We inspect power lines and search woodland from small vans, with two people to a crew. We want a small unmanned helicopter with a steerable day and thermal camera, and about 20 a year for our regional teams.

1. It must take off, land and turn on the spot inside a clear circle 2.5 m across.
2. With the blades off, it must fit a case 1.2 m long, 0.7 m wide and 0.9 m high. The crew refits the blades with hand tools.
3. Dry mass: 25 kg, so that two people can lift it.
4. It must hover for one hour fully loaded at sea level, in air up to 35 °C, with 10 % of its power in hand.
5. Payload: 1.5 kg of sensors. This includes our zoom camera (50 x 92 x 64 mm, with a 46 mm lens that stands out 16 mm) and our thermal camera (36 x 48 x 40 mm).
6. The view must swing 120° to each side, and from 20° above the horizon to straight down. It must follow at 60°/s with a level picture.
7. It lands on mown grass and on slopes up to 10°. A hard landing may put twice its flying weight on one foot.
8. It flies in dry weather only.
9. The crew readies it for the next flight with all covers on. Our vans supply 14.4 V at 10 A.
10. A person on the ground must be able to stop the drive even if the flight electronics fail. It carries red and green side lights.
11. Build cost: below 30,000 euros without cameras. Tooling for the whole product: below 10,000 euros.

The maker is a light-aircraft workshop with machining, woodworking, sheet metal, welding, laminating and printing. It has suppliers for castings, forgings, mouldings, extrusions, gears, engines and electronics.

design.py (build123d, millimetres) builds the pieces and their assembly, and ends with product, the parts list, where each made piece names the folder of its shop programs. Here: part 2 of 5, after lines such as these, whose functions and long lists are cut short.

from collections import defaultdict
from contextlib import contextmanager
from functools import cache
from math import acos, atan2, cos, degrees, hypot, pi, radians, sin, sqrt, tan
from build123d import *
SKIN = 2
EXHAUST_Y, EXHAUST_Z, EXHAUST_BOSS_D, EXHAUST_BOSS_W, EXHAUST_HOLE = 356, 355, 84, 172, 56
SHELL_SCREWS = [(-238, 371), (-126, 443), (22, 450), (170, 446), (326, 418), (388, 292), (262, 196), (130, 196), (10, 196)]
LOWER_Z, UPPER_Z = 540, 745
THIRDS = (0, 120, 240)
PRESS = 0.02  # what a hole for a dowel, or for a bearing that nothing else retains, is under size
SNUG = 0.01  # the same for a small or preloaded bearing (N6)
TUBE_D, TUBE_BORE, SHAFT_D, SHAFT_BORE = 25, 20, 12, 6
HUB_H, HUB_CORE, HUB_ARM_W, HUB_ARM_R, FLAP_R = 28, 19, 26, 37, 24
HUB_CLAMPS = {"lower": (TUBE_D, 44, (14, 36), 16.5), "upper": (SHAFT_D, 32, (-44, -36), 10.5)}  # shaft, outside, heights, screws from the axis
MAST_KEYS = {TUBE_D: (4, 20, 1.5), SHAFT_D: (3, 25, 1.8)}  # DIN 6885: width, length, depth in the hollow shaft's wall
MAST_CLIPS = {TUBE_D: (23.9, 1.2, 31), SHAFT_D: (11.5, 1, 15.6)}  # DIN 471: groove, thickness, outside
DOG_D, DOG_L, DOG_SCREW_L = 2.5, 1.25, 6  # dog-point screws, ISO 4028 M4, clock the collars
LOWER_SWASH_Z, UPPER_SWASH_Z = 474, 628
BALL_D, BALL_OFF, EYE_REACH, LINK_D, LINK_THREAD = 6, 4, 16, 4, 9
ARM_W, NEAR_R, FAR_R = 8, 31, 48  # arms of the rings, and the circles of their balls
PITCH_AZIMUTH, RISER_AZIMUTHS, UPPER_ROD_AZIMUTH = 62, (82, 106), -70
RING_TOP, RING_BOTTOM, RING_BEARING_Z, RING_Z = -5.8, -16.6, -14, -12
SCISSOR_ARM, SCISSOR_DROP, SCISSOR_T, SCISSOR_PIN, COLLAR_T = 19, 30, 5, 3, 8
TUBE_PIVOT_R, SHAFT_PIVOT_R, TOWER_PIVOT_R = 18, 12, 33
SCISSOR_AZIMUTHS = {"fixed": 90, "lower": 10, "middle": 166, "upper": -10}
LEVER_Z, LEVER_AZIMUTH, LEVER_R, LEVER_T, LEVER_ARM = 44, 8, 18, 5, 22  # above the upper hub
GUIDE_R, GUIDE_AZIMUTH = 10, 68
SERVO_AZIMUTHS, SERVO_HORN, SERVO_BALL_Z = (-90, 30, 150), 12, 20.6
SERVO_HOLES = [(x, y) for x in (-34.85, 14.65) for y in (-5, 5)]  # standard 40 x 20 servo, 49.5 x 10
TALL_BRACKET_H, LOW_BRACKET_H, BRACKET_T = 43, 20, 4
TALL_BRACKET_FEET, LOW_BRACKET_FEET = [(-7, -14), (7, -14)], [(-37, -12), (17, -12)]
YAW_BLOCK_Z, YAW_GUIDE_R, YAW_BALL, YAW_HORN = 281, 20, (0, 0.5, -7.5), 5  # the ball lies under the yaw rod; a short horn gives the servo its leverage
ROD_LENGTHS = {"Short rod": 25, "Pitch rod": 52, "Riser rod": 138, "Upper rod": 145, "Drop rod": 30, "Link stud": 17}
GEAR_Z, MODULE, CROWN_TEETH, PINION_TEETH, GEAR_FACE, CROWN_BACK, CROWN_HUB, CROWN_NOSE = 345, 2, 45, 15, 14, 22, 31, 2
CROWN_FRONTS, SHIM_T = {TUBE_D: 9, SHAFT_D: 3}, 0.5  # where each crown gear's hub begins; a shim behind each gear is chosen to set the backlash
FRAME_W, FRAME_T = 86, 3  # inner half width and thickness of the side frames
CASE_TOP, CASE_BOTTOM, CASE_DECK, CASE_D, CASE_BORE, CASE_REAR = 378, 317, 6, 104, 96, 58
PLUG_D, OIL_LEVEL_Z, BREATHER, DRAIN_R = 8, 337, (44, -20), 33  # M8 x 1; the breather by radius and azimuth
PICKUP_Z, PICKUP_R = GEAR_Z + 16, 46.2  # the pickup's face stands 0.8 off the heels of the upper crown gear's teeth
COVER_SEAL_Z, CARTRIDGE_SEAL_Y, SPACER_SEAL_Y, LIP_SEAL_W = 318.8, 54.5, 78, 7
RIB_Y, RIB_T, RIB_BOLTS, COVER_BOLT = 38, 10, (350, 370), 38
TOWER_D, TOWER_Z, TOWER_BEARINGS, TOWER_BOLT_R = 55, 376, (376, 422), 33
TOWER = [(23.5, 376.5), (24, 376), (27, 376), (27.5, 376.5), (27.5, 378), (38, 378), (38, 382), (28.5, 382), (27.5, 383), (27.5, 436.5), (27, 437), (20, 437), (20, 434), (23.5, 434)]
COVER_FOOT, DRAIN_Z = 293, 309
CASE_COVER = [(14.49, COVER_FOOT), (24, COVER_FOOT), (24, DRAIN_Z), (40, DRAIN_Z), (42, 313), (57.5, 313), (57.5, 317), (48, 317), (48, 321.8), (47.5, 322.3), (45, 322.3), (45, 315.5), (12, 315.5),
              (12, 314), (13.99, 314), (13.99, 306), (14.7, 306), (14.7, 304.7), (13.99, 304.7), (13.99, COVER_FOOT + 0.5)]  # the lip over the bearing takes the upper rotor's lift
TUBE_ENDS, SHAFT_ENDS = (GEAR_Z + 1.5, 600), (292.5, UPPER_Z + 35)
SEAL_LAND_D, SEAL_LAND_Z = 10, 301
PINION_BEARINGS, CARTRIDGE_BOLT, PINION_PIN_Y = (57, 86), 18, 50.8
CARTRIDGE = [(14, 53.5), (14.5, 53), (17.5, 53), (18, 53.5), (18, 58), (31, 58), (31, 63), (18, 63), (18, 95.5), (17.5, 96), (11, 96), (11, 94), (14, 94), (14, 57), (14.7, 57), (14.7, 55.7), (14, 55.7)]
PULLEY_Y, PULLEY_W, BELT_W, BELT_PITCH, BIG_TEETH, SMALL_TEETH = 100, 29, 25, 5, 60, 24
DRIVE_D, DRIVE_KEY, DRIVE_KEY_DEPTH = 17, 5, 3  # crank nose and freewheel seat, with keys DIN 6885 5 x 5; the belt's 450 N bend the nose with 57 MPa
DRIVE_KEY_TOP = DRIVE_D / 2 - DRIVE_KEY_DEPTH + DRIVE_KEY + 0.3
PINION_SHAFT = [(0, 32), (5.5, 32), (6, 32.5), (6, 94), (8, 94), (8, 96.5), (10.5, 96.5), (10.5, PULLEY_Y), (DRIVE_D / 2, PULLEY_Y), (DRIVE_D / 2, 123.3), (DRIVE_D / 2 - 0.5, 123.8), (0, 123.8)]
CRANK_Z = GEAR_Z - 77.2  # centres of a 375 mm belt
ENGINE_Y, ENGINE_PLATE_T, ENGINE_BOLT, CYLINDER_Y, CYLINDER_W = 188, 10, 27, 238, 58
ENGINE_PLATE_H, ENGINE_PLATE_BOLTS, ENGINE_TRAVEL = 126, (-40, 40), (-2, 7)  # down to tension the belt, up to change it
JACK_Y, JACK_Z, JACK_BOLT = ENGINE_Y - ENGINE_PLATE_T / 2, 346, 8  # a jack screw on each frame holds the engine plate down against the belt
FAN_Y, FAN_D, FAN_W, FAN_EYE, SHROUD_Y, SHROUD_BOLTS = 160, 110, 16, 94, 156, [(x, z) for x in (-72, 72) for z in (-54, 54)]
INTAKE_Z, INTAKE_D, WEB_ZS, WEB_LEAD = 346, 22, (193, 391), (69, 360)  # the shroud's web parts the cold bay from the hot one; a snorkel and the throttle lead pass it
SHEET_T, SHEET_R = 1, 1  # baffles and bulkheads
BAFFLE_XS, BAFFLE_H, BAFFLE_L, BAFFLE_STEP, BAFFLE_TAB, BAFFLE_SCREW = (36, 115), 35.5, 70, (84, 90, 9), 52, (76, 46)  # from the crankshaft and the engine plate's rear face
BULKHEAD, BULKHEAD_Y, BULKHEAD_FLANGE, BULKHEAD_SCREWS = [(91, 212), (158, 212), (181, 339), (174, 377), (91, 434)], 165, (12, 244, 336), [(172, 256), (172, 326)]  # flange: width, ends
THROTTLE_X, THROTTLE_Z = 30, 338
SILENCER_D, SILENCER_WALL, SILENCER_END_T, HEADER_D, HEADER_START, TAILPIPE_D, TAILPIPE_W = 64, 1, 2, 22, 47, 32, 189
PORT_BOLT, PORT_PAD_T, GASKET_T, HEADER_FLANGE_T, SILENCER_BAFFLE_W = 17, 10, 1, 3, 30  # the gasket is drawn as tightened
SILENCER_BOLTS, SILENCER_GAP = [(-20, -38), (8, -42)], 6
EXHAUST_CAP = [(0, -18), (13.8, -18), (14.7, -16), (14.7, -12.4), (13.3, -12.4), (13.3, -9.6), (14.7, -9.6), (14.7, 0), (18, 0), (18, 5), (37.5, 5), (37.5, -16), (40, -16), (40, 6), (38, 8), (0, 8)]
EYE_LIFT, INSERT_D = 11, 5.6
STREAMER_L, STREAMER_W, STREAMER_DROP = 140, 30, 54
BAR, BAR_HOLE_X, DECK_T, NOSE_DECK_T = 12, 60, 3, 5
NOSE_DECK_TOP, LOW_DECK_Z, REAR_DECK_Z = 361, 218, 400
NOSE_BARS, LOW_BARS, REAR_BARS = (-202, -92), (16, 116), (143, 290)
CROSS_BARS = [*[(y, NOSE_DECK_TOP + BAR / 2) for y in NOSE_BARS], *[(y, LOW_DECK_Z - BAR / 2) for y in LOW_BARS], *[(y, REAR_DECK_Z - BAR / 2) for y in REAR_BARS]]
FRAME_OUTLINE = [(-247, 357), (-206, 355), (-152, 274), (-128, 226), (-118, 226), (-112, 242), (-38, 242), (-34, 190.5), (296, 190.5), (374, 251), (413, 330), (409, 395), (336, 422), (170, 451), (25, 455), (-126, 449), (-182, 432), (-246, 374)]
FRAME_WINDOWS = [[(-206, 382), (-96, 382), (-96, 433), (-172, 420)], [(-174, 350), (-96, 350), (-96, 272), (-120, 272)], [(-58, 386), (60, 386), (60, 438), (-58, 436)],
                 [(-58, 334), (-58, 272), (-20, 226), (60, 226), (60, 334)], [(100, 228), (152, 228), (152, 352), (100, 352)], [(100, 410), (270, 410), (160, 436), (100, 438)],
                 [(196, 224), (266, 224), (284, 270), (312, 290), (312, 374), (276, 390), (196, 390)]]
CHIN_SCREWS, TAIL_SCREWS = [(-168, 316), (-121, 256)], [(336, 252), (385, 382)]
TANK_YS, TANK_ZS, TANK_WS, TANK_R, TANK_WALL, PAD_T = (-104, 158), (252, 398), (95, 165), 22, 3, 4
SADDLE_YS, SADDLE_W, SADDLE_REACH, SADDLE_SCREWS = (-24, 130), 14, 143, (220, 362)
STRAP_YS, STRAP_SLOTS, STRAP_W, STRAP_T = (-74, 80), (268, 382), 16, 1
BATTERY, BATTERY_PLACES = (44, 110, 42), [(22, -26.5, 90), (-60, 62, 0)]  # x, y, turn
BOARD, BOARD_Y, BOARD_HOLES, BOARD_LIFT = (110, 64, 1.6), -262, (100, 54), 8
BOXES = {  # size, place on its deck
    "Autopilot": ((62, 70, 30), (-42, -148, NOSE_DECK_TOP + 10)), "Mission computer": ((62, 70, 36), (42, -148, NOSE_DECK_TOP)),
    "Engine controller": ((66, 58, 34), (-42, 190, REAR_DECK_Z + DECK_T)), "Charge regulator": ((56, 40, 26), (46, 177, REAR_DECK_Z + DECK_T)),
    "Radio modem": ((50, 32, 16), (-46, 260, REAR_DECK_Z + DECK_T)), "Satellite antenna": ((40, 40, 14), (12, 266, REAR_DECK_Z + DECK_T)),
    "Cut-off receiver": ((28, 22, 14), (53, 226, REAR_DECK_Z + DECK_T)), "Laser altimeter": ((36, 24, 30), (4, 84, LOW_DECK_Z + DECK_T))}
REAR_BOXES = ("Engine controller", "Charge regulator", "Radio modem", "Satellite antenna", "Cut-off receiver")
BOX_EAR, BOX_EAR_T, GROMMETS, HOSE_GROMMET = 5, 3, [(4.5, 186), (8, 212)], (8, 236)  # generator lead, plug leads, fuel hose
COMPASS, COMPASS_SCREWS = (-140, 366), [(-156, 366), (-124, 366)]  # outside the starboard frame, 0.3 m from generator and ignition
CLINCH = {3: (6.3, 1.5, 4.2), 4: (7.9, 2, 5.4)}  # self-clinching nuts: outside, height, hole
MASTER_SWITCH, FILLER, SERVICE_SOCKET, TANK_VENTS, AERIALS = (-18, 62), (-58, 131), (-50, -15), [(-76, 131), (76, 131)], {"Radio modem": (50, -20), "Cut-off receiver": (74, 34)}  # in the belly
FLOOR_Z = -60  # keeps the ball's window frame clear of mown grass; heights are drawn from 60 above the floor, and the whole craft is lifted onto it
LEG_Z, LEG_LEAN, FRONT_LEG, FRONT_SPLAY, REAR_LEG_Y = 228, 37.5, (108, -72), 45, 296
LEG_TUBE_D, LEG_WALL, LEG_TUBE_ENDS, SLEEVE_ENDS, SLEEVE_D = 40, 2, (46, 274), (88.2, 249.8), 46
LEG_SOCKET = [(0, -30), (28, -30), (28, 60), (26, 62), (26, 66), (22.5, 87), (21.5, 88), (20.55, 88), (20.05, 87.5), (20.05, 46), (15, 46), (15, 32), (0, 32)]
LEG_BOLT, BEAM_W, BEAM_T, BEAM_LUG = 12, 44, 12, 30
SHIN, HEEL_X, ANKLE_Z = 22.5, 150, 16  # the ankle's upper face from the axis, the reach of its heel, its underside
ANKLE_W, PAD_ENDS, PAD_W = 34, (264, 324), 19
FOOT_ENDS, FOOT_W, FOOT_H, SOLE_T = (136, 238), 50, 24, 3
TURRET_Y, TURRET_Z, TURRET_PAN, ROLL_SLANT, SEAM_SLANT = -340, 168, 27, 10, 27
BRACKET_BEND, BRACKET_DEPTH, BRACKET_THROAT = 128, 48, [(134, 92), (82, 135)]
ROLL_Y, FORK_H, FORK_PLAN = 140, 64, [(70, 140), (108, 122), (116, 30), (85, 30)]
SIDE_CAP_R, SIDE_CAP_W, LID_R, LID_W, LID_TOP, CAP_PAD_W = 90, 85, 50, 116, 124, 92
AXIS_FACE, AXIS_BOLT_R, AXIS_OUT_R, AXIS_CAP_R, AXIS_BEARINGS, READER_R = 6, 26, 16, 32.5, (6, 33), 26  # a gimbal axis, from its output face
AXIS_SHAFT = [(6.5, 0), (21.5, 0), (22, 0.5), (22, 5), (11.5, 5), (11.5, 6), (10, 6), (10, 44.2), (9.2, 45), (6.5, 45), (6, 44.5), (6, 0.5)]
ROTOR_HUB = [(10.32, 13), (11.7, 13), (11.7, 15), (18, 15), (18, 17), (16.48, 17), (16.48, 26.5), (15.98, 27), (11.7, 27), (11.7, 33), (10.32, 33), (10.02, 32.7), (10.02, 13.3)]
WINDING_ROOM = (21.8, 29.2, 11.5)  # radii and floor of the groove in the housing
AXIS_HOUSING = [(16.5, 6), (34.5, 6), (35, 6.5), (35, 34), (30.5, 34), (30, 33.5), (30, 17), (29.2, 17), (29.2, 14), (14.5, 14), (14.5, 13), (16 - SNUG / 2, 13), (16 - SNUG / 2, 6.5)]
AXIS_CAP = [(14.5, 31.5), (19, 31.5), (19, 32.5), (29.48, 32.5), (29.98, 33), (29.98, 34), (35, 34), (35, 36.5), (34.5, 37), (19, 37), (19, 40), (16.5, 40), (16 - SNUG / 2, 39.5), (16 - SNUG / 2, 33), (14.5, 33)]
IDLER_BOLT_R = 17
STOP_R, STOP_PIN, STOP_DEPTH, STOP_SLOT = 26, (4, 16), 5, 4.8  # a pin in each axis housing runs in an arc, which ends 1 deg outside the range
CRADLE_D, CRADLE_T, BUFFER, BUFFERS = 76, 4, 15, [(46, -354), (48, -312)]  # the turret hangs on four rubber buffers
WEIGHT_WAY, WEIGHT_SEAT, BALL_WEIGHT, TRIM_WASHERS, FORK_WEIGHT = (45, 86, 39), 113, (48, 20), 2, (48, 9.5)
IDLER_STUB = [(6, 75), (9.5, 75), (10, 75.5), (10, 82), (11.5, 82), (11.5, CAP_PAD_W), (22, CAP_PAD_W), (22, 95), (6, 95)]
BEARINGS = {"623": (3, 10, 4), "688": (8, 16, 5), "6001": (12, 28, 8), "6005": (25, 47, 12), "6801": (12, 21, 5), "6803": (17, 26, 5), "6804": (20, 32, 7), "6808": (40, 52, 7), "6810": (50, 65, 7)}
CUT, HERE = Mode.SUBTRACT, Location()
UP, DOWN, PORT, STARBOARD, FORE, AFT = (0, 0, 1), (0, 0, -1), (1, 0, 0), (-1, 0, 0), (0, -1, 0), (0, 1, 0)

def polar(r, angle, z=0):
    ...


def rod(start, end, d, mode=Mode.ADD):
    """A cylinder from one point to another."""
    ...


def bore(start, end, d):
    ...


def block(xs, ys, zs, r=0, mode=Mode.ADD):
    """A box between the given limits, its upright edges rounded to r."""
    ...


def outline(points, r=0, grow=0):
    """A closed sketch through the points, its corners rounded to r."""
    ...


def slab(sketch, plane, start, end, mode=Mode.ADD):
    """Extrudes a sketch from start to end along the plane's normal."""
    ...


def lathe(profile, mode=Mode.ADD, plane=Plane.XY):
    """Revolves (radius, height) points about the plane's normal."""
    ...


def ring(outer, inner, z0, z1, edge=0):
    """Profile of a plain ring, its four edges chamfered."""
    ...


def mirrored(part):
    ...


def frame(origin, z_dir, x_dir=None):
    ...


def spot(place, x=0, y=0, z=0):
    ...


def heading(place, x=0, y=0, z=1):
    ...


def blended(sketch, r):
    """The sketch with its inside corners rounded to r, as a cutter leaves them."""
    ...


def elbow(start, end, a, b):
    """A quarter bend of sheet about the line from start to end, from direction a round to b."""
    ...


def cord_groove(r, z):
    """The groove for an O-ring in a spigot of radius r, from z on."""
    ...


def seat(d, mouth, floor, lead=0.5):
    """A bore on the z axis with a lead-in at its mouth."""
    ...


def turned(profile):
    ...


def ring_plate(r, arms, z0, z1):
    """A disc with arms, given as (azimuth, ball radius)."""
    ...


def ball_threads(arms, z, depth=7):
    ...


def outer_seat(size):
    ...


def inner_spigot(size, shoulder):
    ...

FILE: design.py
PITCH_BALLS = [(a + PITCH_AZIMUTH, NEAR_R) for a in THIRDS]
RISER_FEET, RISER_BALLS = ([(a + azimuth, FAR_R) for a in THIRDS] for azimuth in RISER_AZIMUTHS)
UPPER_BALLS = [(a + UPPER_ROD_AZIMUTH, NEAR_R) for a in THIRDS]
SERVO_BALLS = [(a, FAR_R) for a in SERVO_AZIMUTHS]
SCISSOR_BALLS = {name: (SCISSOR_AZIMUTHS[name], pivot + SCISSOR_ARM) for name, pivot in (("fixed", TOWER_PIVOT_R), ("lower", TUBE_PIVOT_R), ("middle", TUBE_PIVOT_R), ("upper", SHAFT_PIVOT_R))}


def make_lower_inner_ring():
    arms = [*PITCH_BALLS, *RISER_FEET, SCISSOR_BALLS["lower"]]
    with BuildPart() as plate:
        ring_plate(NEAR_R - BALL_OFF, arms, -4, 4)
        inner_spigot("6810", 27)
        seat(42 - 2 * PRESS, 4, -8)
        bore((0, 0, -8), (0, 0, RING_BOTTOM), 39)
        ball_threads(arms, 0)
    return plate.part


def make_fixed_ring():
    arms = [*SERVO_BALLS, SCISSOR_BALLS["fixed"]]
    with BuildPart() as plate:
        ring_plate(36.5, arms, RING_BOTTOM, RING_TOP)
        outer_seat("6810")
        ball_threads(arms, RING_Z)
    return plate.part


def make_upper_inner_ring():
    arms = [*UPPER_BALLS, SCISSOR_BALLS["upper"]]
    with BuildPart() as plate:
        ring_plate(22, arms, -4, 4)
        inner_spigot("6808", 21.5)
        seat(22 - 2 * PRESS, 4, -3.5)
        bore((0, 0, -3.5), (0, 0, -6), 19.5)
        bore((0, 0, -6), (0, 0, RING_BOTTOM), 33)
        ball_threads(arms, 0)
    return plate.part


def make_upper_outer_ring():
    tip = FAR_R - BALL_OFF
    crank = outline([(33, RING_BOTTOM), (tip - 8, RING_BOTTOM), (tip, RING_BOTTOM + 8), (tip, 4), (tip - 5.5, 4), (tip - 5.5, RING_TOP), (33, RING_TOP)])
    with BuildPart() as plate:
        ring_plate(30, [SCISSOR_BALLS["middle"], *[(a, FAR_R - 10) for a, _ in RISER_BALLS]], RING_BOTTOM, RING_TOP)
        for angle, _ in RISER_BALLS:
            slab(crank, Plane.XZ.rotated((0, 0, angle)), -ARM_W / 2, ARM_W / 2)
        outer_seat("6808")
        ball_threads(RISER_BALLS, 0, 5.5)
        ball_threads([SCISSOR_BALLS["middle"]], RING_Z, 5.8)
    return plate.part


def drive_collar(shaft_d, pivot_r):
    """A collar with a fork for a scissor arm, and a dog-point screw opposite."""
    with BuildPart() as collar:
        with BuildSketch(mode=Mode.PRIVATE) as plan:
            Circle(shaft_d / 2 + 5)
            Rectangle(pivot_r + 4, 12, align=(Align.MIN, Align.CENTER))
        slab(blended(plan.sketch, 2.5), Plane.XY, -COLLAR_T / 2, COLLAR_T / 2)
        block((pivot_r - 4.4, pivot_r + 10), (-SCISSOR_T / 2 - 0.05, SCISSOR_T / 2 + 0.05), (-5, 5), 1.6, CUT)
        seat(shaft_d + 0.04, COLLAR_T / 2, -COLLAR_T / 2, 0.3)
        bore((pivot_r, -12, 0), (pivot_r, 12, 0), SCISSOR_PIN - PRESS)
        bore((0, 0, 0), (-shaft_d / 2 - 6, 0, 0), 4)
    return collar.part


def make_tower_collar():
    return drive_collar(TOWER_D, TOWER_PIVOT_R)


def make_tube_collar():
    return drive_collar(TUBE_D, TUBE_PIVOT_R)


def make_shaft_collar():
    return drive_collar(SHAFT_D, SHAFT_PIVOT_R)


def make_scissor_arm():
    with BuildPart() as arm:
        with BuildSketch():
            SlotCenterPoint((SCISSOR_ARM / 2, 0), (0, 0), 6)
            with Locations((0, 0), (SCISSOR_ARM, 0)):
                Circle((SCISSOR_PIN + 0.04) / 2, mode=CUT)
        extrude(amount=SCISSOR_T / 2, both=True)
    return arm.part


def make_scissor_fork():
    """The origin is its pin; the stud leaves along +x."""
    with BuildPart() as fork:
        block((-4, 13), (-6, 6), (-3.5, 3.5), 1.5)
        block((-10, 7), (-SCISSOR_T / 2 - 0.05, SCISSOR_T / 2 + 0.05), (-4, 4), 1.6, CUT)
        bore((0, -6, 0), (0, 6, 0), SCISSOR_PIN - PRESS)
        bore((7, 0, 0), (13, 0, 0), 3)
    return fork.part


def rod_profile(length):
    """A link rod with M3 at both ends."""
    end = [(0, 0), (1.1, 0), (1.5, 0.4), (1.5, LINK_THREAD), (LINK_D / 2, LINK_THREAD + 0.5)]
    return end + [(r, length - z) for r, z in end[::-1]]


def make_short_rod():
    return turned(rod_profile(ROD_LENGTHS["Short rod"]))


def make_pitch_rod():
    return turned(rod_profile(ROD_LENGTHS["Pitch rod"]))


def make_riser_rod():
    return turned(rod_profile(ROD_LENGTHS["Riser rod"]))


def make_drop_rod():
    return turned(rod_profile(ROD_LENGTHS["Drop rod"]))


def make_upper_rod():
    return turned(rod_profile(ROD_LENGTHS["Upper rod"]))


YAW_ROD_ENDS, YAW_THREAD = (YAW_BLOCK_Z - 1.5, UPPER_Z + LEVER_Z + 9), 17


def make_yaw_rod():
    length = YAW_ROD_ENDS[1] - YAW_ROD_ENDS[0]
    return turned(yaw_rod_profile(length))


def yaw_rod_profile(length):
    return [(0, 0), (1.1, 0), (1.5, 0.4), (1.5, 9.5), (LINK_D / 2, 9.5), (LINK_D / 2, length - YAW_THREAD), (1.5, length - YAW_THREAD), (1.5, length - 0.4), (1.1, length), (0, length)]


def make_mixing_lever():
    with BuildPart() as lever:
        with BuildSketch():
            Polygon((-LEVER_ARM, -3.5), (0, -5.5), (LEVER_ARM, -3.5), (LEVER_ARM, 3.5), (0, 5.5), (-LEVER_ARM, 3.5), align=None)
            with Locations((-LEVER_ARM, 0), (LEVER_ARM, 0)):
                Circle(3.5)
                Circle(1.25, mode=CUT)
            with Locations((-LEVER_ARM / 2, 0), (LEVER_ARM / 2, 0)):
                Circle(2.25, mode=CUT)
            Circle(2.02, mode=CUT)
        extrude(amount=LEVER_T)
    return lever.part


def make_yaw_head():
    """Slides on the end of the inner shaft and carries the three lever pivots; the origin is at their height."""
    with BuildPart() as head:
        slab(outline([tuple(Vector(LEVER_R - 0.1, y).rotate(Axis.Z, a + LEVER_AZIMUTH))[:2] for a in THIRDS for y in (-5, 5)]), Plane.XY, -5, 4)
        rod((0, 0, -17), (0, 0, -5), 16)
        seat(SHAFT_D + 0.04, -17, -6)
        bore((0, 0, -6), (0, 0, 4), 3)
        bore(polar(GUIDE_R, GUIDE_AZIMUTH, -5), polar(GUIDE_R, GUIDE_AZIMUTH, 4), 3.05)
        for angle in THIRDS:
            bore(polar(LEVER_R, angle + LEVER_AZIMUTH), polar(LEVER_R - 9, angle + LEVER_AZIMUTH), 3)
    return head.part


def make_yaw_block():
    """Holds the bearing at the foot of the yaw rod; the origin is on the mast."""
    _, ball_y, ball_z = YAW_BALL
    with BuildPart() as piece:
        block((-8, 8), (-12, YAW_GUIDE_R + 6), (ball_z - 3.5, 8), 3)
        block((-8, 8), (-12, ball_y + BALL_OFF), (ball_z - 3.5, -2), mode=CUT)
        seat(BEARINGS["623"][1] - SNUG, 8, 4, 0.3)
        bore((0, 0, 4), (0, 0, -2), 8.5)
        bore((0, YAW_GUIDE_R, ball_z - 3.5), (0, YAW_GUIDE_R, 8), 4.05)
        bore((0, -7.2, 8), (0, -7.2, -2), 2.5)
        bore((0, ball_y + BALL_OFF, ball_z), (0, ball_y + BALL_OFF + 7, ball_z), 2.5)
    return piece.part


def servo_bracket(xs, ys):
    block(xs, ys, (-BRACKET_T, 0))
    block((-30.9, 10.7), (-10.3, 10.3), (-BRACKET_T, 0), 1.6, CUT)
    for x, y in SERVO_HOLES:
        bore((x, y, -BRACKET_T), (x, y, 0), 3)


def make_tall_bracket():
    """In the servo's own coordinates: the ears lie on z = 0, and the foot is at -x."""
    with BuildPart() as bracket:
        servo_bracket((-TALL_BRACKET_H, 19), (-13.5, 13.5))
        block((-TALL_BRACKET_H, BRACKET_T - TALL_BRACKET_H), (-13.5, 13.5), (-20, 0))
        for y, z in TALL_BRACKET_FEET:
            bore((-TALL_BRACKET_H, y, z), (BRACKET_T - TALL_BRACKET_H, y, z), 3.4)
    return bracket.part


def make_low_bracket():
    """As the tall one, with the foot at -y."""
    with BuildPart() as bracket:
        servo_bracket((-42, 22), (-LOW_BRACKET_H, 13.5))
        block((-42, 22), (-LOW_BRACKET_H, BRACKET_T - LOW_BRACKET_H), (-18, 0))
        for x, z in LOW_BRACKET_FEET:
            bore((x, -LOW_BRACKET_H, z), (x, BRACKET_T - LOW_BRACKET_H, z), 3.4)
    return bracket.part


# ---- Gearbox; these pieces are drawn at their height in the aircraft
def servo_place(azimuth):
    """A swashplate servo stands upright, its horn pointing at the mast."""
    return Rot(0, 0, azimuth) * frame((FAR_R + SERVO_HORN, -SERVO_BALL_Z, CASE_TOP + TALL_BRACKET_H), (0, 1, 0), (0, 0, 1))


def square(half):
    return [(x, y) for x in (-half, half) for y in (-half, half)]


def make_gear_case():
    deck_z = CASE_TOP - CASE_DECK
    with BuildPart() as case:
        with BuildSketch(mode=Mode.PRIVATE) as drum:
            Circle(CASE_D / 2)
            with Locations(*square(COVER_BOLT)):
                Circle(6)
            Rectangle(48, CASE_REAR, align=(Align.CENTER, Align.MIN))
            Rectangle(18, CASE_REAR, align=(Align.CENTER, Align.MAX))
        with BuildSketch(mode=Mode.PRIVATE) as ribs:
            add(drum.sketch)
            with Locations((0, -RIB_Y), (0, RIB_Y)):
                Rectangle(2 * FRAME_W, RIB_T)
        with BuildSketch(mode=Mode.PRIVATE) as deck:
            add(ribs.sketch)
            Rectangle(2 * FRAME_W, 2 * RIB_Y)
            for azimuth in SERVO_AZIMUTHS:
                with Locations(Rot(0, 0, azimuth) * Pos(FAR_R + SERVO_HORN - 10, -SERVO_BALL_Z - 10)):
                    RectangleRounded(48, 22, 3)
        slab(blended(drum.sketch, 9), Plane.XY, CASE_BOTTOM, deck_z)
        slab(blended(ribs.sketch, 9), Plane.XY, RIB_BOLTS[0] - 8, deck_z)
        slab(blended(deck.sketch, 9), Plane.XY, deck_z, CASE_TOP)
        seat(CASE_BORE + 0.04, CASE_BOTTOM, deck_z)
        seat(TOWER_D + 0.04, CASE_TOP, TOWER_Z)
        bore((0, 0, deck_z), (0, 0, TOWER_Z), 43)
        bore((0, 40, GEAR_Z), (0, CASE_REAR, GEAR_Z), 36.04)
        for x, y in square(COVER_BOLT):
            bore((x, y, CASE_BOTTOM), (x, y, CASE_BOTTOM + 12), 4)
        for x, z in square(CARTRIDGE_BOLT):
            bore((x, CASE_REAR, GEAR_Z + z), (x, 40, GEAR_Z + z), 4)
        for angle in range(45, 360, 90):
            bore(polar(TOWER_BOLT_R, angle, CASE_TOP), polar(TOWER_BOLT_R, angle, deck_z), 4)
        for side in (-1, 1):
            for y in (-RIB_Y, RIB_Y):
                for z in RIB_BOLTS:
                    bore((side * FRAME_W, y, z), (side * (FRAME_W - 14), y, z), 5)
        for azimuth in SERVO_AZIMUTHS:
            for y, z in TALL_BRACKET_FEET:
                foot = spot(servo_place(azimuth), -TALL_BRACKET_H, y, z)
                bore(foot, foot - Vector(0, 0, CASE_DECK), 3)
        for z in (OIL_LEVEL_Z, PICKUP_Z):
            bore((0, -40, z), (0, -CASE_REAR, z), PLUG_D)
        bore(polar(*BREATHER, deck_z), polar(*BREATHER, CASE_TOP), PLUG_D)
    return case.part


COLLAR_ZS = {"fixed": LOWER_SWASH_Z + RING_Z - SCISSOR_DROP, "lower": LOWER_SWASH_Z + SCISSOR_DROP, "middle": UPPER_SWASH_Z + RING_Z - SCISSOR_DROP, "upper": UPPER_SWASH_Z + SCISSOR_DROP}


def dog_hole(shaft_d, name, depth=DOG_L + 0.25):
    """For the screw of a scissor collar."""
    bore(*[polar(r, SCISSOR_AZIMUTHS[name] + 180, COLLAR_ZS[name]) for r in (shaft_d / 2 - depth, shaft_d)], DOG_D)


def make_mast_tower():
    with BuildPart() as tower:
        lathe(TOWER)
        for angle in range(45, 360, 90):
            bore(polar(TOWER_BOLT_R, angle, CASE_TOP), polar(TOWER_BOLT_R, angle, CASE_TOP + 4), 4.5)
        dog_hole(TOWER_D, "fixed")
    return tower.part


def make_case_cover():
    with BuildPart() as cover:
        lathe(CASE_COVER)
        for x, y in square(COVER_BOLT):
            bore((x, y, CASE_BOTTOM - 4), (x, y, CASE_BOTTOM), 4.5)
        cord_groove(CASE_BORE / 2, COVER_SEAL_Z)
        bore((0, YAW_GUIDE_R, COVER_FOOT), (0, YAW_GUIDE_R, COVER_FOOT + 15), 4 - PRESS)
        bore((DRAIN_R, 0, DRAIN_Z), (DRAIN_R, 0, CASE_BOTTOM), PLUG_D)
    return cover.part


def make_pinion_cartridge():
    with BuildPart() as cartridge:
        lathe(CARTRIDGE)
        cord_groove(CARTRIDGE[3][0], CARTRIDGE_SEAL_Y)
        for x, y in square(CARTRIDGE_BOLT):
            bore((x, y, CASE_REAR), (x, y, CASE_REAR + 5), 4.5)
    return cartridge.part


TOWER_SPACER = ring(46.9, 43, TOWER_BEARINGS[0] + 12, TOWER_BEARINGS[1], 0.3)
PINION_SEAL_Y = PINION_BEARINGS[0] + 9
PINION_SPACER = [(12, PINION_SEAL_Y - 1), (13.65, PINION_SEAL_Y - 1), (13.95, PINION_SEAL_Y - 0.7), (13.95, PINION_BEARINGS[1] - 0.3), (13.65, PINION_BEARINGS[1]), (12, PINION_BEARINGS[1]),
                 (12, PINION_BEARINGS[1] - 1), (10, PINION_BEARINGS[1] - 1), (10, PINION_SEAL_Y + LIP_SEAL_W), (11, PINION_SEAL_Y + LIP_SEAL_W), (11, PINION_SEAL_Y), (12, PINION_SEAL_Y)]


def make_tower_spacer():
    return turned(TOWER_SPACER)


def make_pinion_spacer():
    """Carries the pinion's lip seal; the bearing behind it is greased for life."""
    with BuildPart() as spacer:
        lathe(PINION_SPACER)
        cord_groove(BEARINGS["6001"][1] / 2, SPACER_SEAL_Y)
    return spacer.part


def thrust_collar_profile(shaft_d):
    r = shaft_d / 2 + 0.02
    return [(r + 0.3, 0), (r + 2.28, 0), (r + 2.28, 3.5), (r + 5.98, 3.5), (r + 5.98, 11), (r + 5.48, 11.5), (r + 0.3, 11.5), (r, 11.2), (r, 0.3)]


THRUST_SCREW_Z = 7.5


def make_tube_thrust_collar():
    """Its nose, at z = 0, bears on a bearing's inner ring and carries the weight of the standing rotor; three dog-point screws enter the shaft."""
    with BuildPart() as collar:
        lathe(thrust_collar_profile(TUBE_D))
        for angle in THIRDS:
            bore((0, 0, THRUST_SCREW_Z), polar(TUBE_D, angle, THRUST_SCREW_Z), 4)
    return collar.part


KEY_ZS = {TUBE_D: (GEAR_Z + 20, LOWER_Z + 10), SHAFT_D: (GEAR_Z - 16.5, UPPER_Z - 10)}  # middles of the keys of gear and hub
CLIP_ZS = {TUBE_D: [LOWER_Z + HUB_CLAMPS["lower"][2][1]], SHAFT_D: [GEAR_Z - CROWN_FRONTS[SHAFT_D], UPPER_Z + HUB_H / 2]}


def tube_profile():
    (z0, z1), r = TUBE_ENDS, TUBE_D / 2
    return [(TUBE_BORE / 2, z0), (r - 0.5, z0), (r, z0 + 0.5), (r, z1 - 0.5), (r - 0.5, z1), (10.8, z1), (10.5 - SNUG / 2, z1 - 0.3), (10.5 - SNUG / 2, z1 - 5), (TUBE_BORE / 2, z1 - 5)]


def shaft_profile():
    (z0, z1), r = SHAFT_ENDS, SHAFT_D / 2
    land = SEAL_LAND_D / 2
    return [(SHAFT_BORE / 2, z0), (land - 0.5, z0), (land, z0 + 0.5), (land, SEAL_LAND_Z), (r - 0.5, SEAL_LAND_Z), (r, SEAL_LAND_Z + 0.5), (r, z1 - 0.5), (r - 0.5, z1), (SHAFT_BORE / 2, z1)]


def key_place(shaft_d, z):
    """A mast key lies toward -x."""
    return Rot(0, 0, 180) * Pos(shaft_d / 2 - MAST_KEYS[shaft_d][2], 0, z)


def mast(profile, shaft_d):
    """A hollow shaft with its keyways and circlip grooves."""
    groove, thickness, _ = MAST_CLIPS[shaft_d]
    lathe(profile)
    for z in KEY_ZS[shaft_d]:
        add(key_place(shaft_d, z) * make_key(*MAST_KEYS[shaft_d][:2]), mode=CUT)
    for z in CLIP_ZS[shaft_d]:
        lathe(ring(shaft_d + 1, groove, z, z + thickness + 0.1), CUT)


def make_outer_shaft():
    z = TOWER_BEARINGS[1] + 12 + THRUST_SCREW_Z
    with BuildPart() as shaft:
        mast(tube_profile(), TUBE_D)
        for name in ("lower", "middle"):
            dog_hole(TUBE_D, name, TUBE_D / 2)
        for angle in THIRDS:
            bore((0, 0, z), polar(TUBE_D, angle, z), DOG_D)
    return shaft.part


def make_inner_shaft():
    with BuildPart() as shaft:
        mast(shaft_profile(), SHAFT_D)
        dog_hole(SHAFT_D, "upper")
    return shaft.part


PINION_KEY = (PULLEY_Y + 4, PULLEY_Y + 20)


def drive_key_place(ends):
    return Pos(DRIVE_D / 2 - DRIVE_KEY_DEPTH, 0, sum(ends) / 2)


def make_pinion_shaft():
    with BuildPart() as shaft:
        lathe(PINION_SHAFT)
        bore((-7, 0, PINION_PIN_Y), (7, 0, PINION_PIN_Y), 4 - PRESS)
        add(drive_key_place(PINION_KEY) * make_key(DRIVE_KEY, PINION_KEY[1] - PINION_KEY[0]), mode=CUT)
        bore((0, 0, PINION_SHAFT[-1][1]), (0, 0, PINION_SHAFT[-1][1] - 14), 5)
    return shaft.part


# ---- Frame
def frame_holes():
    """Holes of a side frame, by diameter, in the side view; those of 3 are tapped."""
    return {3: [*CHIN_SCREWS, *TAIL_SCREWS, *BULKHEAD_SCREWS, *COMPASS_SCREWS],
            CLINCH[3][2]: SHELL_SCREWS,
            CLINCH[4][2]: saddle_screws(),
            4.5: [*CROSS_BARS, *jack_screws()],
            5.5: [*[(y, z) for y in (-RIB_Y, RIB_Y) for z in RIB_BOLTS], *[(y + d, LEG_Z + BEAM_LUG - 7) for y in (FRONT_LEG[1], REAR_LEG_Y) for d in (-13, 13)]],
            EXHAUST_HOLE: [(EXHAUST_Y, EXHAUST_Z)]}


def saddle_screws():
    return [(y, z) for y in SADDLE_YS for z in SADDLE_SCREWS]


def jack_screws():
    return [(JACK_Y + y, JACK_Z) for y in (-JACK_BOLT, JACK_BOLT)]


def sliding_bolts():
    """Those of engine plate and silencer, by the width of their slots."""
    return {5.5: [(ENGINE_Y - ENGINE_PLATE_T / 2, CRANK_Z + z) for z in ENGINE_PLATE_BOLTS], 4.5: [(EXHAUST_Y + y, EXHAUST_Z + z) for y, z in SILENCER_BOLTS]}


def make_side_frame():
    """Lies flat: x is the aircraft's y, and y its z."""
    with BuildPart() as plate:
        with BuildSketch():
            add(outline(FRAME_OUTLINE, 2))
            for window in FRAME_WINDOWS:
                add(outline(window, 5), mode=CUT)
            for d, centres in frame_holes().items():
                with Locations(*centres):
                    Circle(d / 2, mode=CUT)
            for width, centres in sliding_bolts().items():
                with Locations(*[(y, z + sum(ENGINE_TRAVEL) / 2) for y, z in centres]):
                    SlotCenterToCenter(ENGINE_TRAVEL[1] - ENGINE_TRAVEL[0], width, rotation=90, mode=CUT)
            with Locations(*[(y, z) for y in STRAP_YS for z in STRAP_SLOTS]):
                SlotOverall(STRAP_W + 5, 4, mode=CUT)
        extrude(amount=FRAME_T)
    return plate.part


def make_cross_bar():
    with BuildPart() as bar:
        Box(2 * FRAME_W, BAR, BAR)
        for side in (-1, 1):
            bore((side * FRAME_W, 0, 0), (side * (FRAME_W - 14), 0, 0), 4)
            bore((side * BAR_HOLE_X, 0, -BAR / 2), (side * BAR_HOLE_X, 0, BAR / 2), 4)
    return bar.part


def make_jack_block():
    """Lies along the frame; the jack screw runs through it along z."""
    with BuildPart() as piece:
        Box(BAR, 2 * JACK_BOLT + BAR, BAR)
        bore((0, 0, -BAR / 2), (0, 0, BAR / 2), 5)
        for y in (-JACK_BOLT, JACK_BOLT):
            bore((-BAR / 2, y, 0), (BAR / 2, y, 0), 4)
    return piece.part


def make_tank_saddle():
    """Carries the port tank clear of the frame's screw heads; drawn at its height in the aircraft."""
    w0, w1, z0, (low, high) = FRAME_W + FRAME_T, TANK_WS[0], TANK_ZS[0], SADDLE_SCREWS
    with BuildPart() as saddle:
        slab(outline([(w0, low - 6), (w1, low - 6), (w1, low + 8), (SADDLE_REACH, z0 - 5), (SADDLE_REACH, z0 + TANK_R), (w1, z0 + TANK_R), (w1, high + 7), (w0, high + 7)]), Plane.XZ, -SADDLE_W / 2, SADDLE_W / 2)
        slab(outline([(w1, z0), (200, z0), (200, 500), (w1, 500)], TANK_R), Plane.XZ, -SADDLE_W, SADDLE_W, CUT)
        for z in SADDLE_SCREWS:
            bore((w0, 0, z), (w1, 0, z), 4.5)
            bore((w0 + 3, 0, z), (w1, 0, z), 8.5)
    return saddle.part


def make_port_bulkhead():
    """Parts the tank's end of the pod from the cylinder's."""
    w, (width, z0, z1), bend = FRAME_W + FRAME_T, BULKHEAD_FLANGE, SHEET_T + SHEET_R
    with BuildPart() as bulkhead:
        slab(outline(BULKHEAD, 3), Plane.XZ, -BULKHEAD_Y - SHEET_T, -BULKHEAD_Y)
        elbow((w + bend, BULKHEAD_Y + bend, z0), (w + bend, BULKHEAD_Y + bend, z1), FORE, STARBOARD)
        block((w, w + SHEET_T), (BULKHEAD_Y + bend, BULKHEAD_Y + width), (z0, z1))
        for y, z in BULKHEAD_SCREWS:
            bore((w, y, z), (w + SHEET_T, y, z), 3.4)
    return bulkhead.part


def make_starboard_bulkhead():
    return mirrored(make_port_bulkhead())


def box_screws(name):
    (w, length, _), (x, y, _) = BOXES[name]
    if name == "Autopilot":
        return [(x + dx * (w / 2 - 8), y + dy * (length / 2 + BOX_EAR)) for dx, dy in square(1)]
    return [(x, y + side * (length / 2 + BOX_EAR)) for side in (-1, 1)] if name not in ("Laser altimeter", "Satellite antenna", "Cut-off receiver") else [(x + side * (w / 2 + BOX_EAR), y) for side in (-1, 1)]


def board_screws():
    return [(x * BOARD_HOLES[0] / 2, BOARD_Y + y * BOARD_HOLES[1] / 2) for x, y in square(1)]


def axis_screws(r, turn=45):
    return [polar(r, turn + 90 * k) for k in range(4)]


YAW_SERVO = frame((YAW_HORN, SERVO_BALL_Z + 3, LOW_DECK_Z + DECK_T + LOW_BRACKET_H), FORE, PORT)
THROTTLE_SERVO = frame((THROTTLE_X + SERVO_BALL_Z, CYLINDER_Y, REAR_DECK_Z - LOW_BRACKET_H), (-1, 0, 0), (0, 1, 0))


def bracket_screws(servo):
    return [tuple(spot(servo, x, -LOW_BRACKET_H, z))[:2] for x, z in LOW_BRACKET_FEET]


def deck(shape, bars, tapped, plain=(), slots=(), thickness=DECK_T):
    with BuildPart() as plate:
        with BuildSketch():
            add(outline(shape, 5))
            with Locations(*[(x, y) for x in (-BAR_HOLE_X, BAR_HOLE_X) for y in bars]):
                Circle(4.5 / 2, mode=CUT)
            with Locations(*tapped):
                Circle(3 / 2, mode=CUT)
            for x, y, d in plain:
                with Locations((x, y)):
                    Circle(d / 2, mode=CUT)
            for x, y, w, length in slots:
                with Locations((x, y)):
                    RectangleRounded(w, length, 1.5, mode=CUT)
        extrude(amount=thickness)
    return plate.part


def sided(points):
    return points + [(-x, y) for x, y in points[::-1]]


def make_nose_deck():
    return deck(sided([(30, -392), (49, -376), (57, -355), (84, -250), (84, -86)]), NOSE_BARS, [*board_screws(), *box_screws("Autopilot"), *box_screws("Mission computer")],
                [(0, TURRET_Y, CRADLE_D + 4), *[(x, y, 4) for x, y in sided(BUFFERS)]], [(0, BOARD_Y, 70, 34), (-42, -148, 40, 50), (42, -148, 40, 50)], NOSE_DECK_T)

def make_lower_deck():
    (x0, y0, _), (x1, y1, _) = BATTERY_PLACES
    straps = [(x0, y0 + BATTERY[0] / 2 + 1, STRAP_W + 4, 4), (x1 + BATTERY[0] / 2 + 1, y1, 4, STRAP_W + 4)]
    w, front = BATTERY[0] / 2 - x1, y0 - BATTERY[0] / 2
    return deck(sided([(w - 11, front), (w, front + 11), (w, 124)]), LOW_BARS, [*bracket_screws(YAW_SERVO), *box_screws("Laser altimeter")], [(*SERVICE_SOCKET, 12)],
                [*straps, (*BOXES["Laser altimeter"][1][:2], 28, 16), (-10, MASTER_SWITCH[1], 36, 16), (54, 66, 40, 72)])


def make_rear_deck():
    boxes = [p for name in REAR_BOXES for p in box_screws(name)]
    return deck(sided([(77, 136), (77, 300)]), REAR_BARS, [*boxes, *bracket_screws(THROTTLE_SERVO)], [*[(*hole, 20) for hole in GROMMETS], (*HOSE_GROMMET, 12)], [(-42, 190, 44, 36)])


def leg_bolts(splay):
    return [polar(d, splay) for d in (-LEG_BOLT, LEG_BOLT)]


def leg_beam(half, bolts):
    """Hangs between the frames on two lugs; the origin is the middle of its underside."""
    with BuildPart() as beam:
        block((-half, half), (-BEAM_W / 2, BEAM_W / 2), (0, BEAM_T), 10 if half > FRAME_W else 0)
        block((-FRAME_W, FRAME_W), (-BEAM_W / 2, BEAM_W / 2), (0, BEAM_LUG))
        block((14 - FRAME_W, FRAME_W - 14), (5 - BEAM_W / 2, BEAM_W / 2 - 5), (5, BEAM_LUG), 7, CUT)
        block((14 - FRAME_W, FRAME_W - 14), (-BEAM_W, BEAM_W), (20, BEAM_LUG), mode=CUT)
        for side in (-1, 1):
            for y in (-13, 13):
                bore((side * FRAME_W, y, BEAM_LUG - 7), (side * (FRAME_W - 14), y, BEAM_LUG - 7), 5)
        for p in bolts:
            bore(p, p + Vector(0, 0, BEAM_T), 5.5)
    return beam.part


def make_front_beam():
    return leg_beam(FRONT_LEG[0] + 22, [Vector(side * (FRONT_LEG[0] + p.X), p.Y) for side in (-1, 1) for p in leg_bolts(-FRONT_SPLAY)])


def make_rear_beam():
    return leg_beam(FRAME_W, leg_bolts(90))


# ---- Engine mount, cooling and exhaust. Round the crankshaft, z is the aircraft's y, and y points down.
def make_engine_plate():
    z0 = ENGINE_Y - ENGINE_PLATE_T
    with BuildPart() as plate:
        block((-FRAME_W, FRAME_W), (-ENGINE_PLATE_H / 2, ENGINE_PLATE_H / 2), (z0, ENGINE_Y))
        seat(40.04, ENGINE_Y, z0)
        for side in (-1, 1):
            block((side * 38, side * 78), (-32, 32), (z0, ENGINE_Y), 7, CUT)
            block((-62, 62), (side * 40, side * 58), (z0 + 3, ENGINE_Y), 6, CUT)
            for y in ENGINE_PLATE_BOLTS:
                bore((side * FRAME_W, y, z0 + ENGINE_PLATE_T / 2), (side * (FRAME_W - 14), y, z0 + ENGINE_PLATE_T / 2), 5)
        for x, y in square(ENGINE_BOLT):
            bore((x, y, z0), (x, y, ENGINE_Y), 5.5)
            bore((x, y, z0), (x, y, z0 + 5), 9.5)
        for x, y in [*SHROUD_BOLTS, *baffle_screws()]:
            bore((x, y, z0), (x, y, ENGINE_Y), 3)
    return plate.part


def baffle_screws():
    return [(x * BAFFLE_SCREW[0], y * BAFFLE_SCREW[1]) for x, y in square(1)]


def crank_bore(z0, z1):
    """With a lead-in at the rear, which clears the fillet of the crank's shoulder, and a keyway."""
    seat(DRIVE_D + 0.1, z1, z0, 1.2)
    block((0, DRIVE_KEY_TOP), (-DRIVE_KEY / 2 - 0.05, DRIVE_KEY / 2 + 0.05), (z0, z1), mode=CUT)


def make_cooling_fan():
    """A centrifugal blower: it draws from the front, and its shroud turns the air through the engine plate's windows onto the cylinders."""
    z1 = FAN_Y + FAN_W
    with BuildPart() as fan:
        lathe([(0, FAN_Y - 5), (14, FAN_Y - 5), (15, z1 - 6), (26, z1 - 2.5), (FAN_D / 2, z1 - 2.5), (FAN_D / 2, z1), (0, z1)])
        with BuildSketch(Plane.XY.offset(FAN_Y)):
            with PolarLocations(42, 14):
                Rectangle(28, 2, rotation=28)
            Circle(FAN_D / 2, mode=Mode.INTERSECT)
        extrude(amount=FAN_W - 1)
        crank_bore(FAN_Y - 5, z1)
    return fan.part


def make_fan_shroud():
    """Its web closes the fuselage between the frames, so that fan and carburettor breathe only the cold bay's air."""
    z1, (low, high) = ENGINE_Y - ENGINE_PLATE_T, [CRANK_Z - z for z in WEB_ZS]
    plan, intake = sided([(34, -ENGINE_PLATE_H / 2), (82, -40), (82, 40), (34, ENGINE_PLATE_H / 2)]), CRANK_Z - INTAKE_Z
    with BuildPart() as shroud:
        slab(outline(plan, 12), Plane.XY, SHROUD_Y, z1)
        block((0.5 - FRAME_W, FRAME_W - 0.5), (low, high), (SHROUD_Y, SHROUD_Y + SKIN))
        block((0.5 - FRAME_W, FRAME_W - 0.5), (high, high + SKIN), (REAR_BARS[0] + BAR / 2 + 1, SHROUD_Y))
        rod((0, intake, SHROUD_Y), (0, intake, ENGINE_Y + 10), INTAKE_D + 2 * SKIN)
        for x, y in SHROUD_BOLTS:
            block((x - 7, x + 7), (y / abs(y) * 36, y + y / abs(y) * 5), (z1 - 3, z1), 2)
        slab(outline(plan, 10, -SKIN), Plane.XY, SHROUD_Y + SKIN, z1, CUT)
        bore((0, 0, SHROUD_Y), (0, 0, z1), FAN_EYE)
        bore((0, intake, SHROUD_Y), (0, intake, ENGINE_Y + 10), INTAKE_D + 0.2)
        for x, y in SHROUD_BOLTS:
            bore((x, y, z1 - 3), (x, y, z1), 3.4)
            bore((x, y, SHROUD_Y), (x, y, SHROUD_Y + SKIN), 6.5)
        with BuildSketch(Plane.XY.offset(SHROUD_Y)):
            with Locations((WEB_LEAD[0], CRANK_Z - WEB_LEAD[1] + sum(ENGINE_TRAVEL) / 2)):
                SlotCenterToCenter(ENGINE_TRAVEL[1] - ENGINE_TRAVEL[0], 6, rotation=90)
        extrude(amount=SKIN, mode=CUT)
    return shroud.part


def make_cylinder_baffle():
    """A channel that leads the air from the engine plate's window through all the fins of one barrel and its head; z = 0 is the plate's rear face."""
    (x0, w), h, (tab_x, lip_x, lip_z), t, r = BAFFLE_XS, BAFFLE_H, BAFFLE_STEP, SHEET_T, SHEET_R
    front, lip = lip_z + t + r, h - r - 1.5
    with BuildPart() as baffle:
        block((w, w + t), (r - h, h - r), (front, BAFFLE_L))
        elbow((w - r, -lip, front), (w - r, lip, front), PORT, DOWN)
        block((lip_x, w - r), (-lip, lip), (lip_z, lip_z + t))
        for side in (-1, 1):
            elbow((w - r, side * (h - r), front), (w - r, side * (h - r), BAFFLE_L), PORT, (0, side, 0))
            block((x0, w - r), (side * h, side * (h + t)), (front, BAFFLE_L))
            block((x0, tab_x), (side * h, side * (h + t)), (t + r, front))
            elbow((x0, side * (h + t + r), t + r), (tab_x, side * (h + t + r), t + r), (0, -side, 0), DOWN)
            block((x0, tab_x), (side * (h + t + r), side * BAFFLE_TAB), (0, t))
            bore((BAFFLE_SCREW[0], side * BAFFLE_SCREW[1], 0), (BAFFLE_SCREW[0], side * BAFFLE_SCREW[1], t), 3.4)
        bore((w, 0, CYLINDER_Y - ENGINE_Y), (w + t, 0, CYLINDER_Y - ENGINE_Y), 18)
    return baffle.part


HEADER_WAY = Vector(0, EXHAUST_Y - CYLINDER_Y, EXHAUST_Z - CRANK_Z)
HEADER_L = round(HEADER_WAY.length - HEADER_START - SILENCER_D / 2 + 6)
SILENCER_W = FRAME_W - SILENCER_GAP
SILENCER_L = 2 * (SILENCER_W - SILENCER_END_T)
TAILPIPE_L = TAILPIPE_W - 20


def make_silencer_can():
    """The axis is z, and the headers enter from +x."""
    with BuildPart() as can:
        lathe(ring(SILENCER_D, SILENCER_D - 2 * SILENCER_WALL, -SILENCER_L / 2, SILENCER_L / 2))
        for z in (-CYLINDER_W, CYLINDER_W):
            bore((0, 0, z), (SILENCER_D, 0, z), HEADER_D + 0.2)
    return can.part


def silencer_end(outlet):
    with BuildPart() as end:
        with BuildSketch():
            Circle(SILENCER_D / 2 + 3)
            with Locations(*SILENCER_BOLTS):
                Circle(7)
            make_hull()
            with Locations(*SILENCER_BOLTS):
                Circle(4.5 / 2, mode=CUT)
            if outlet:
                Circle(TAILPIPE_D / 2 + 0.1, mode=CUT)
        extrude(amount=SILENCER_END_T)
    return end.part


def make_silencer_end():
    return silencer_end(False)


def make_silencer_outlet_end():
    return silencer_end(True)


def make_header_pipe():
    return turned(ring(HEADER_D, HEADER_D - 2, 0, HEADER_L))


def port_flange():
    with BuildSketch() as oval:
        Circle(15)
        with Locations((-PORT_BOLT, 0), (PORT_BOLT, 0)):
            Circle(6.5)
        make_hull()
    return oval.sketch


def port_plate(d, t):
    with BuildPart() as plate:
        slab(port_flange(), Plane.XY, 0, t)
        for x, hole in ((0, d), (-PORT_BOLT, 5.5), (PORT_BOLT, 5.5)):
            bore((x, 0, 0), (x, 0, t), hole)
    return plate.part


def make_header_flange():
    return port_plate(HEADER_D + 0.2, HEADER_FLANGE_T)


def silencer_baffle(holes, r, d, centre=0):
    """The two baffles make three chambers: the headers enter the outer ones, and the tailpipe leaves the middle one."""
    with BuildPart() as baffle:
        with BuildSketch():
            Circle(SILENCER_D / 2 - SILENCER_WALL - 0.1)
            with PolarLocations(r, holes):
                Circle(d / 2, mode=CUT)
            if centre:
                Circle(centre / 2, mode=CUT)
        extrude(amount=SHEET_T)
    return baffle.part


def make_silencer_baffle():
    return silencer_baffle(3, 16, 20)


def make_tailpipe_baffle():
    return silencer_baffle(8, 23.5, 10, TAILPIPE_D + 0.2)


def make_tailpipe():
    return turned(ring(TAILPIPE_D, TAILPIPE_D - 2, 0, TAILPIPE_L))


def make_exhaust_cap():
    with BuildPart() as cap:
        lathe(EXHAUST_CAP)
        bore((0, 0, EXHAUST_CAP[-1][1]), (0, 0, -2), INSERT_D)
        bore((0, 0, EXHAUST_CAP[0][1]), (0, 0, -6), 20)
    return cap.part


def make_streamer():
    """The origin is its eyelet."""
    with BuildPart() as streamer:
        with BuildSketch():
            with Locations((0, 8 - STREAMER_L / 2)):
                RectangleRounded(STREAMER_W, STREAMER_L, 2)
            Circle(3, mode=CUT)
        extrude(amount=1)
    return streamer.part


TANK = (TANK_YS[1] - TANK_YS[0], TANK_ZS[1] - TANK_ZS[0], TANK_WS[1] - TANK_WS[0])
TANK_NECK_D = 20


def tank_body(inset=0):
    """Lies on its side about its middle: x along the aircraft, y up."""
    with BuildPart() as body:
        Box(*(size - 2 * inset for size in TANK))
        fillet(body.edges(), TANK_R - inset)
    return body.part


def make_fuel_tank():
    with BuildPart() as tank:
        add(tank_body())
        add(tank_body(TANK_WALL), mode=CUT)
        bore((0, 0, 0), (0, TANK[1], 0), TANK_NECK_D)
    return tank.part


def make_pad():
    with BuildPart() as pad:
        block((-9, 9), (-40, 40), (0, PAD_T), 3)
    return pad.part


def make_power_board():
    with BuildPart() as board:
        block((-BOARD[0] / 2, BOARD[0] / 2), (-BOARD[1] / 2, BOARD[1] / 2), (0, BOARD[2]))
        for x, y in board_screws():
            bore((x, y - BOARD_Y, 0), (x, y - BOARD_Y, BOARD[2]), 3.2)
    return board.part


# ---- Legs. Socket, tube and sleeve lie along z, with +x on the upper side; ankle and foot stand on the floor and reach along +x.
LEG_AXIS = frame((0, 0, LEG_Z - FLOOR_Z), polar(sin(radians(LEG_LEAN)), 0, -cos(radians(LEG_LEAN))), polar(cos(radians(LEG_LEAN)), 0, sin(radians(LEG_LEAN))))


def make_leg_socket():
    upright = LEG_AXIS.inverse()
    with BuildPart() as socket:
        lathe(LEG_SOCKET)
        split(bisect_by=Plane((0, 0, 0), z_dir=heading(upright)), keep=Keep.BOTTOM)
        for p in leg_bolts(0):
            bore(spot(upright, p.X, 0, LEG_Z - FLOOR_Z), spot(upright, p.X, 0, LEG_Z - FLOOR_Z - 16), 5)
    return socket.part


def make_leg_tube():
    return turned(ring(LEG_TUBE_D, LEG_TUBE_D - 2 * LEG_WALL, *LEG_TUBE_ENDS))


def make_leg_sleeve():
    """A pad over the upper side of the tube, open below."""
    z0, z1 = SLEEVE_ENDS
    r = SLEEVE_D / 2
    with BuildPart() as sleeve:
        lathe([(20.1, z0), (r - 1, z0), (r, z0 + 4), (r, z1 - 4), (r - 1, z1), (20.1, z1)])
        block((-30, 3), (-30, 30), (z0, z1), mode=CUT)
    return sleeve.part


def make_ankle():
    start = SLEEVE_ENDS[1] + 0.2
    with BuildPart() as ankle:
        shin = [spot(LEG_AXIS, x, 0, z) for x, z in ((-19, start + 2), (SHIN, start + 2), (SHIN, PAD_ENDS[1] + 4))]
        side = [*[(p.X, p.Z) for p in shin], (shin[2].X, ANKLE_Z), (HEEL_X, ANKLE_Z), (HEEL_X, 40)]
        slab(outline(side), Plane.XZ, -ANKLE_W / 2, ANKLE_W / 2)
        fillet([e for e in ankle.edges() if abs(abs(e.center().Y) - ANKLE_W / 2) < 0.01 and e.center().Z > ANKLE_Z + 1 and (e.center() - (shin[0] + shin[1]) / 2).length > ANKLE_W / 2 + 1], 7)
        lathe([(0, start), (22, start), (23, start + 1), (23, start + 9), (21.3, LEG_TUBE_ENDS[1] + 1), (12, LEG_TUBE_ENDS[1] + 22), (0, LEG_TUBE_ENDS[1] + 22)], plane=Plane(LEG_AXIS))
        bore(spot(LEG_AXIS, z=start - 30), spot(LEG_AXIS, z=LEG_TUBE_ENDS[1]), LEG_TUBE_D + 0.36)
        slab(pad_outline(0.2), pad_plane(), 0, 10, CUT)
    return ankle.part


def pad_plane():
    return Plane(spot(LEG_AXIS, SHIN - 1, 0, sum(PAD_ENDS) / 2), x_dir=heading(LEG_AXIS), z_dir=heading(LEG_AXIS, 1, 0, 0))


def pad_outline(grow=0):
    with BuildSketch() as plan:
        RectangleRounded(PAD_ENDS[1] - PAD_ENDS[0] + 2 * grow, PAD_W + 2 * grow, 7 + grow)
    return plan.sketch


def make_ankle_pad():
    with BuildPart() as pad:
        slab(pad_outline(), Plane.XY, 0, 2.5)
        with BuildSketch(Plane.XY.offset(2.5)):
            with GridLocations(5, 0, 10, 1):
                SlotOverall(PAD_W - 5, 2.6, rotation=90)
        extrude(amount=1.5)
    return pad.part


def foot_plan(inset=0):
    with BuildSketch() as plan:
        with Locations((sum(FOOT_ENDS) / 2, 0)):
            SlotOverall(FOOT_ENDS[1] - FOOT_ENDS[0] - 2 * inset, FOOT_W - 2 * inset)
    return plan.sketch


def make_foot():
    with BuildPart() as foot:
        slab(foot_plan(), Plane.XY, SOLE_T, FOOT_H)
        fillet(foot.edges().group_by(Axis.Z)[-1], 9)
        block((HEEL_X - 0.2, spot(LEG_AXIS, SHIN, 0, PAD_ENDS[1] + 4).X + 0.2), (-ANKLE_W / 2 - 0.2, ANKLE_W / 2 + 0.2), (ANKLE_Z, 40), 6.5, CUT)
    return foot.part


def make_sole():
    with BuildPart() as sole:
        slab(foot_plan(1), Plane.XY, 0, SOLE_T)
    return sole.part


# ---- Turret
ROLL = Rot(-ROLL_SLANT, 0, 0)  # the fork's coordinates: its y is the roll axis
ROLL_AXIS = ROLL * frame((0, ROLL_Y, 0), (0, 1, 0), (1, 0, 0))
PAN_AXIS = Pos(0, 0, NOSE_DECK_TOP - AXIS_FACE - TURRET_Z)
TILT_AXIS = ROLL * frame((-SIDE_CAP_W, 0, 0), (1, 0, 0), (0, 1, 0))
BRACKET_LID = ROLL_AXIS * Pos(0, 0, 3 + BRACKET_DEPTH)
SIDE_LIDS = [frame((side * LID_W, 0, 0), (side, 0, 0), (0, 0, side)) for side in (-1, 1)]
WEIGHT_PLACE = frame(Vector(WEIGHT_WAY).normalized() * WEIGHT_SEAT, -Vector(WEIGHT_WAY))
SEAM_PLANE = Plane((0, 0, 0), x_dir=(1, 0, 0), z_dir=(0, -cos(radians(SEAM_SLANT)), -sin(radians(SEAM_SLANT))))  # its normal points into the front half


def ball(r, mode=Mode.ADD):
    add(Solid.make_sphere(r, Plane.YZ), mode=mode)


def make_axis_shaft():
    with BuildPart() as shaft:
        lathe(AXIS_SHAFT)
        for p in axis_screws(AXIS_OUT_R):
            bore(p, p + Vector(0, 0, 5), 4)
    return shaft.part


def make_axis_housing():
    with BuildPart() as housing:
        lathe(AXIS_HOUSING)
        lathe(ring(2 * WINDING_ROOM[1], 2 * WINDING_ROOM[0], WINDING_ROOM[2], 14), CUT)
        for p in axis_screws(AXIS_BOLT_R):
            bore(p + Vector(0, 0, AXIS_FACE), p + Vector(0, 0, 14), 3)
        for p in axis_screws(AXIS_CAP_R, 45):
            bore(p + Vector(0, 0, 34), p + Vector(0, 0, 25), 2.5)
        bore((STOP_R, 0, AXIS_FACE), (STOP_R, 0, 14), STOP_PIN[0] - PRESS)
    return housing.part


def make_rotor_hub():
    return turned(ROTOR_HUB)


READER_SCREWS = [polar(READER_R, a, 37) for a in (-20, 20)]
LEAD_HOLE = polar(24.5, 180)


def make_axis_cap():
    with BuildPart() as cap:
        lathe(AXIS_CAP)
        for p in axis_screws(AXIS_CAP_R, 45):
            bore(p + Vector(0, 0, 34), p + Vector(0, 0, 37), 2.7)
        for p in READER_SCREWS:
            bore(p, p - Vector(0, 0, 5.5), 2.5)
        bore(LEAD_HOLE + Vector(0, 0, 31), LEAD_HOLE + Vector(0, 0, 37), 6)
    return cap.part


def make_idler_stub():
    with BuildPart() as stub:
        lathe(IDLER_STUB)
        for p in axis_screws(IDLER_BOLT_R):
            bore(p + Vector(0, 0, CAP_PAD_W), p + Vector(0, 0, 95), 3.2)
    return stub.part


def make_turret_cradle():
    """The pan axis stands on its floor, and its flange on the buffers; the origin is that of the axis."""
    top, floor = AXIS_FACE + BUFFER + CRADLE_T, AXIS_FACE - NOSE_DECK_T
    lugs = [(x, y - TURRET_Y) for x, y in sided(BUFFERS)]
    with BuildPart() as cradle:
        with BuildSketch(Plane.XY.offset(top)):
            Circle(CRADLE_D / 2 + 2)
            with Locations(*lugs):
                Circle(BUFFER / 2)
            make_hull()
        extrude(amount=-CRADLE_T)
        rod((0, 0, floor), (0, 0, top), CRADLE_D)
        seat(2 * AXIS_HOUSING[2][0] + 0.1, top, AXIS_FACE)
        bore((0, 0, floor), (0, 0, AXIS_FACE), 45)
        axis_holes(HERE, NOSE_DECK_T)
        for x, y in lugs:
            bore((x, y, top), (x, y, top - CRADLE_T), 4.5)
    return cradle.part


def axis_holes(place, wall):
    """For the screws and the stop pin of the axis housing that stands on a wall."""
    for p, d in [*[(p, 3.4) for p in axis_screws(AXIS_BOLT_R)], (polar(STOP_R, 0), STOP_PIN[0] + 0.3)]:
        bore(spot(place, p.X, p.Y, AXIS_FACE - wall - 1), spot(place, p.X, p.Y, AXIS_FACE), d)
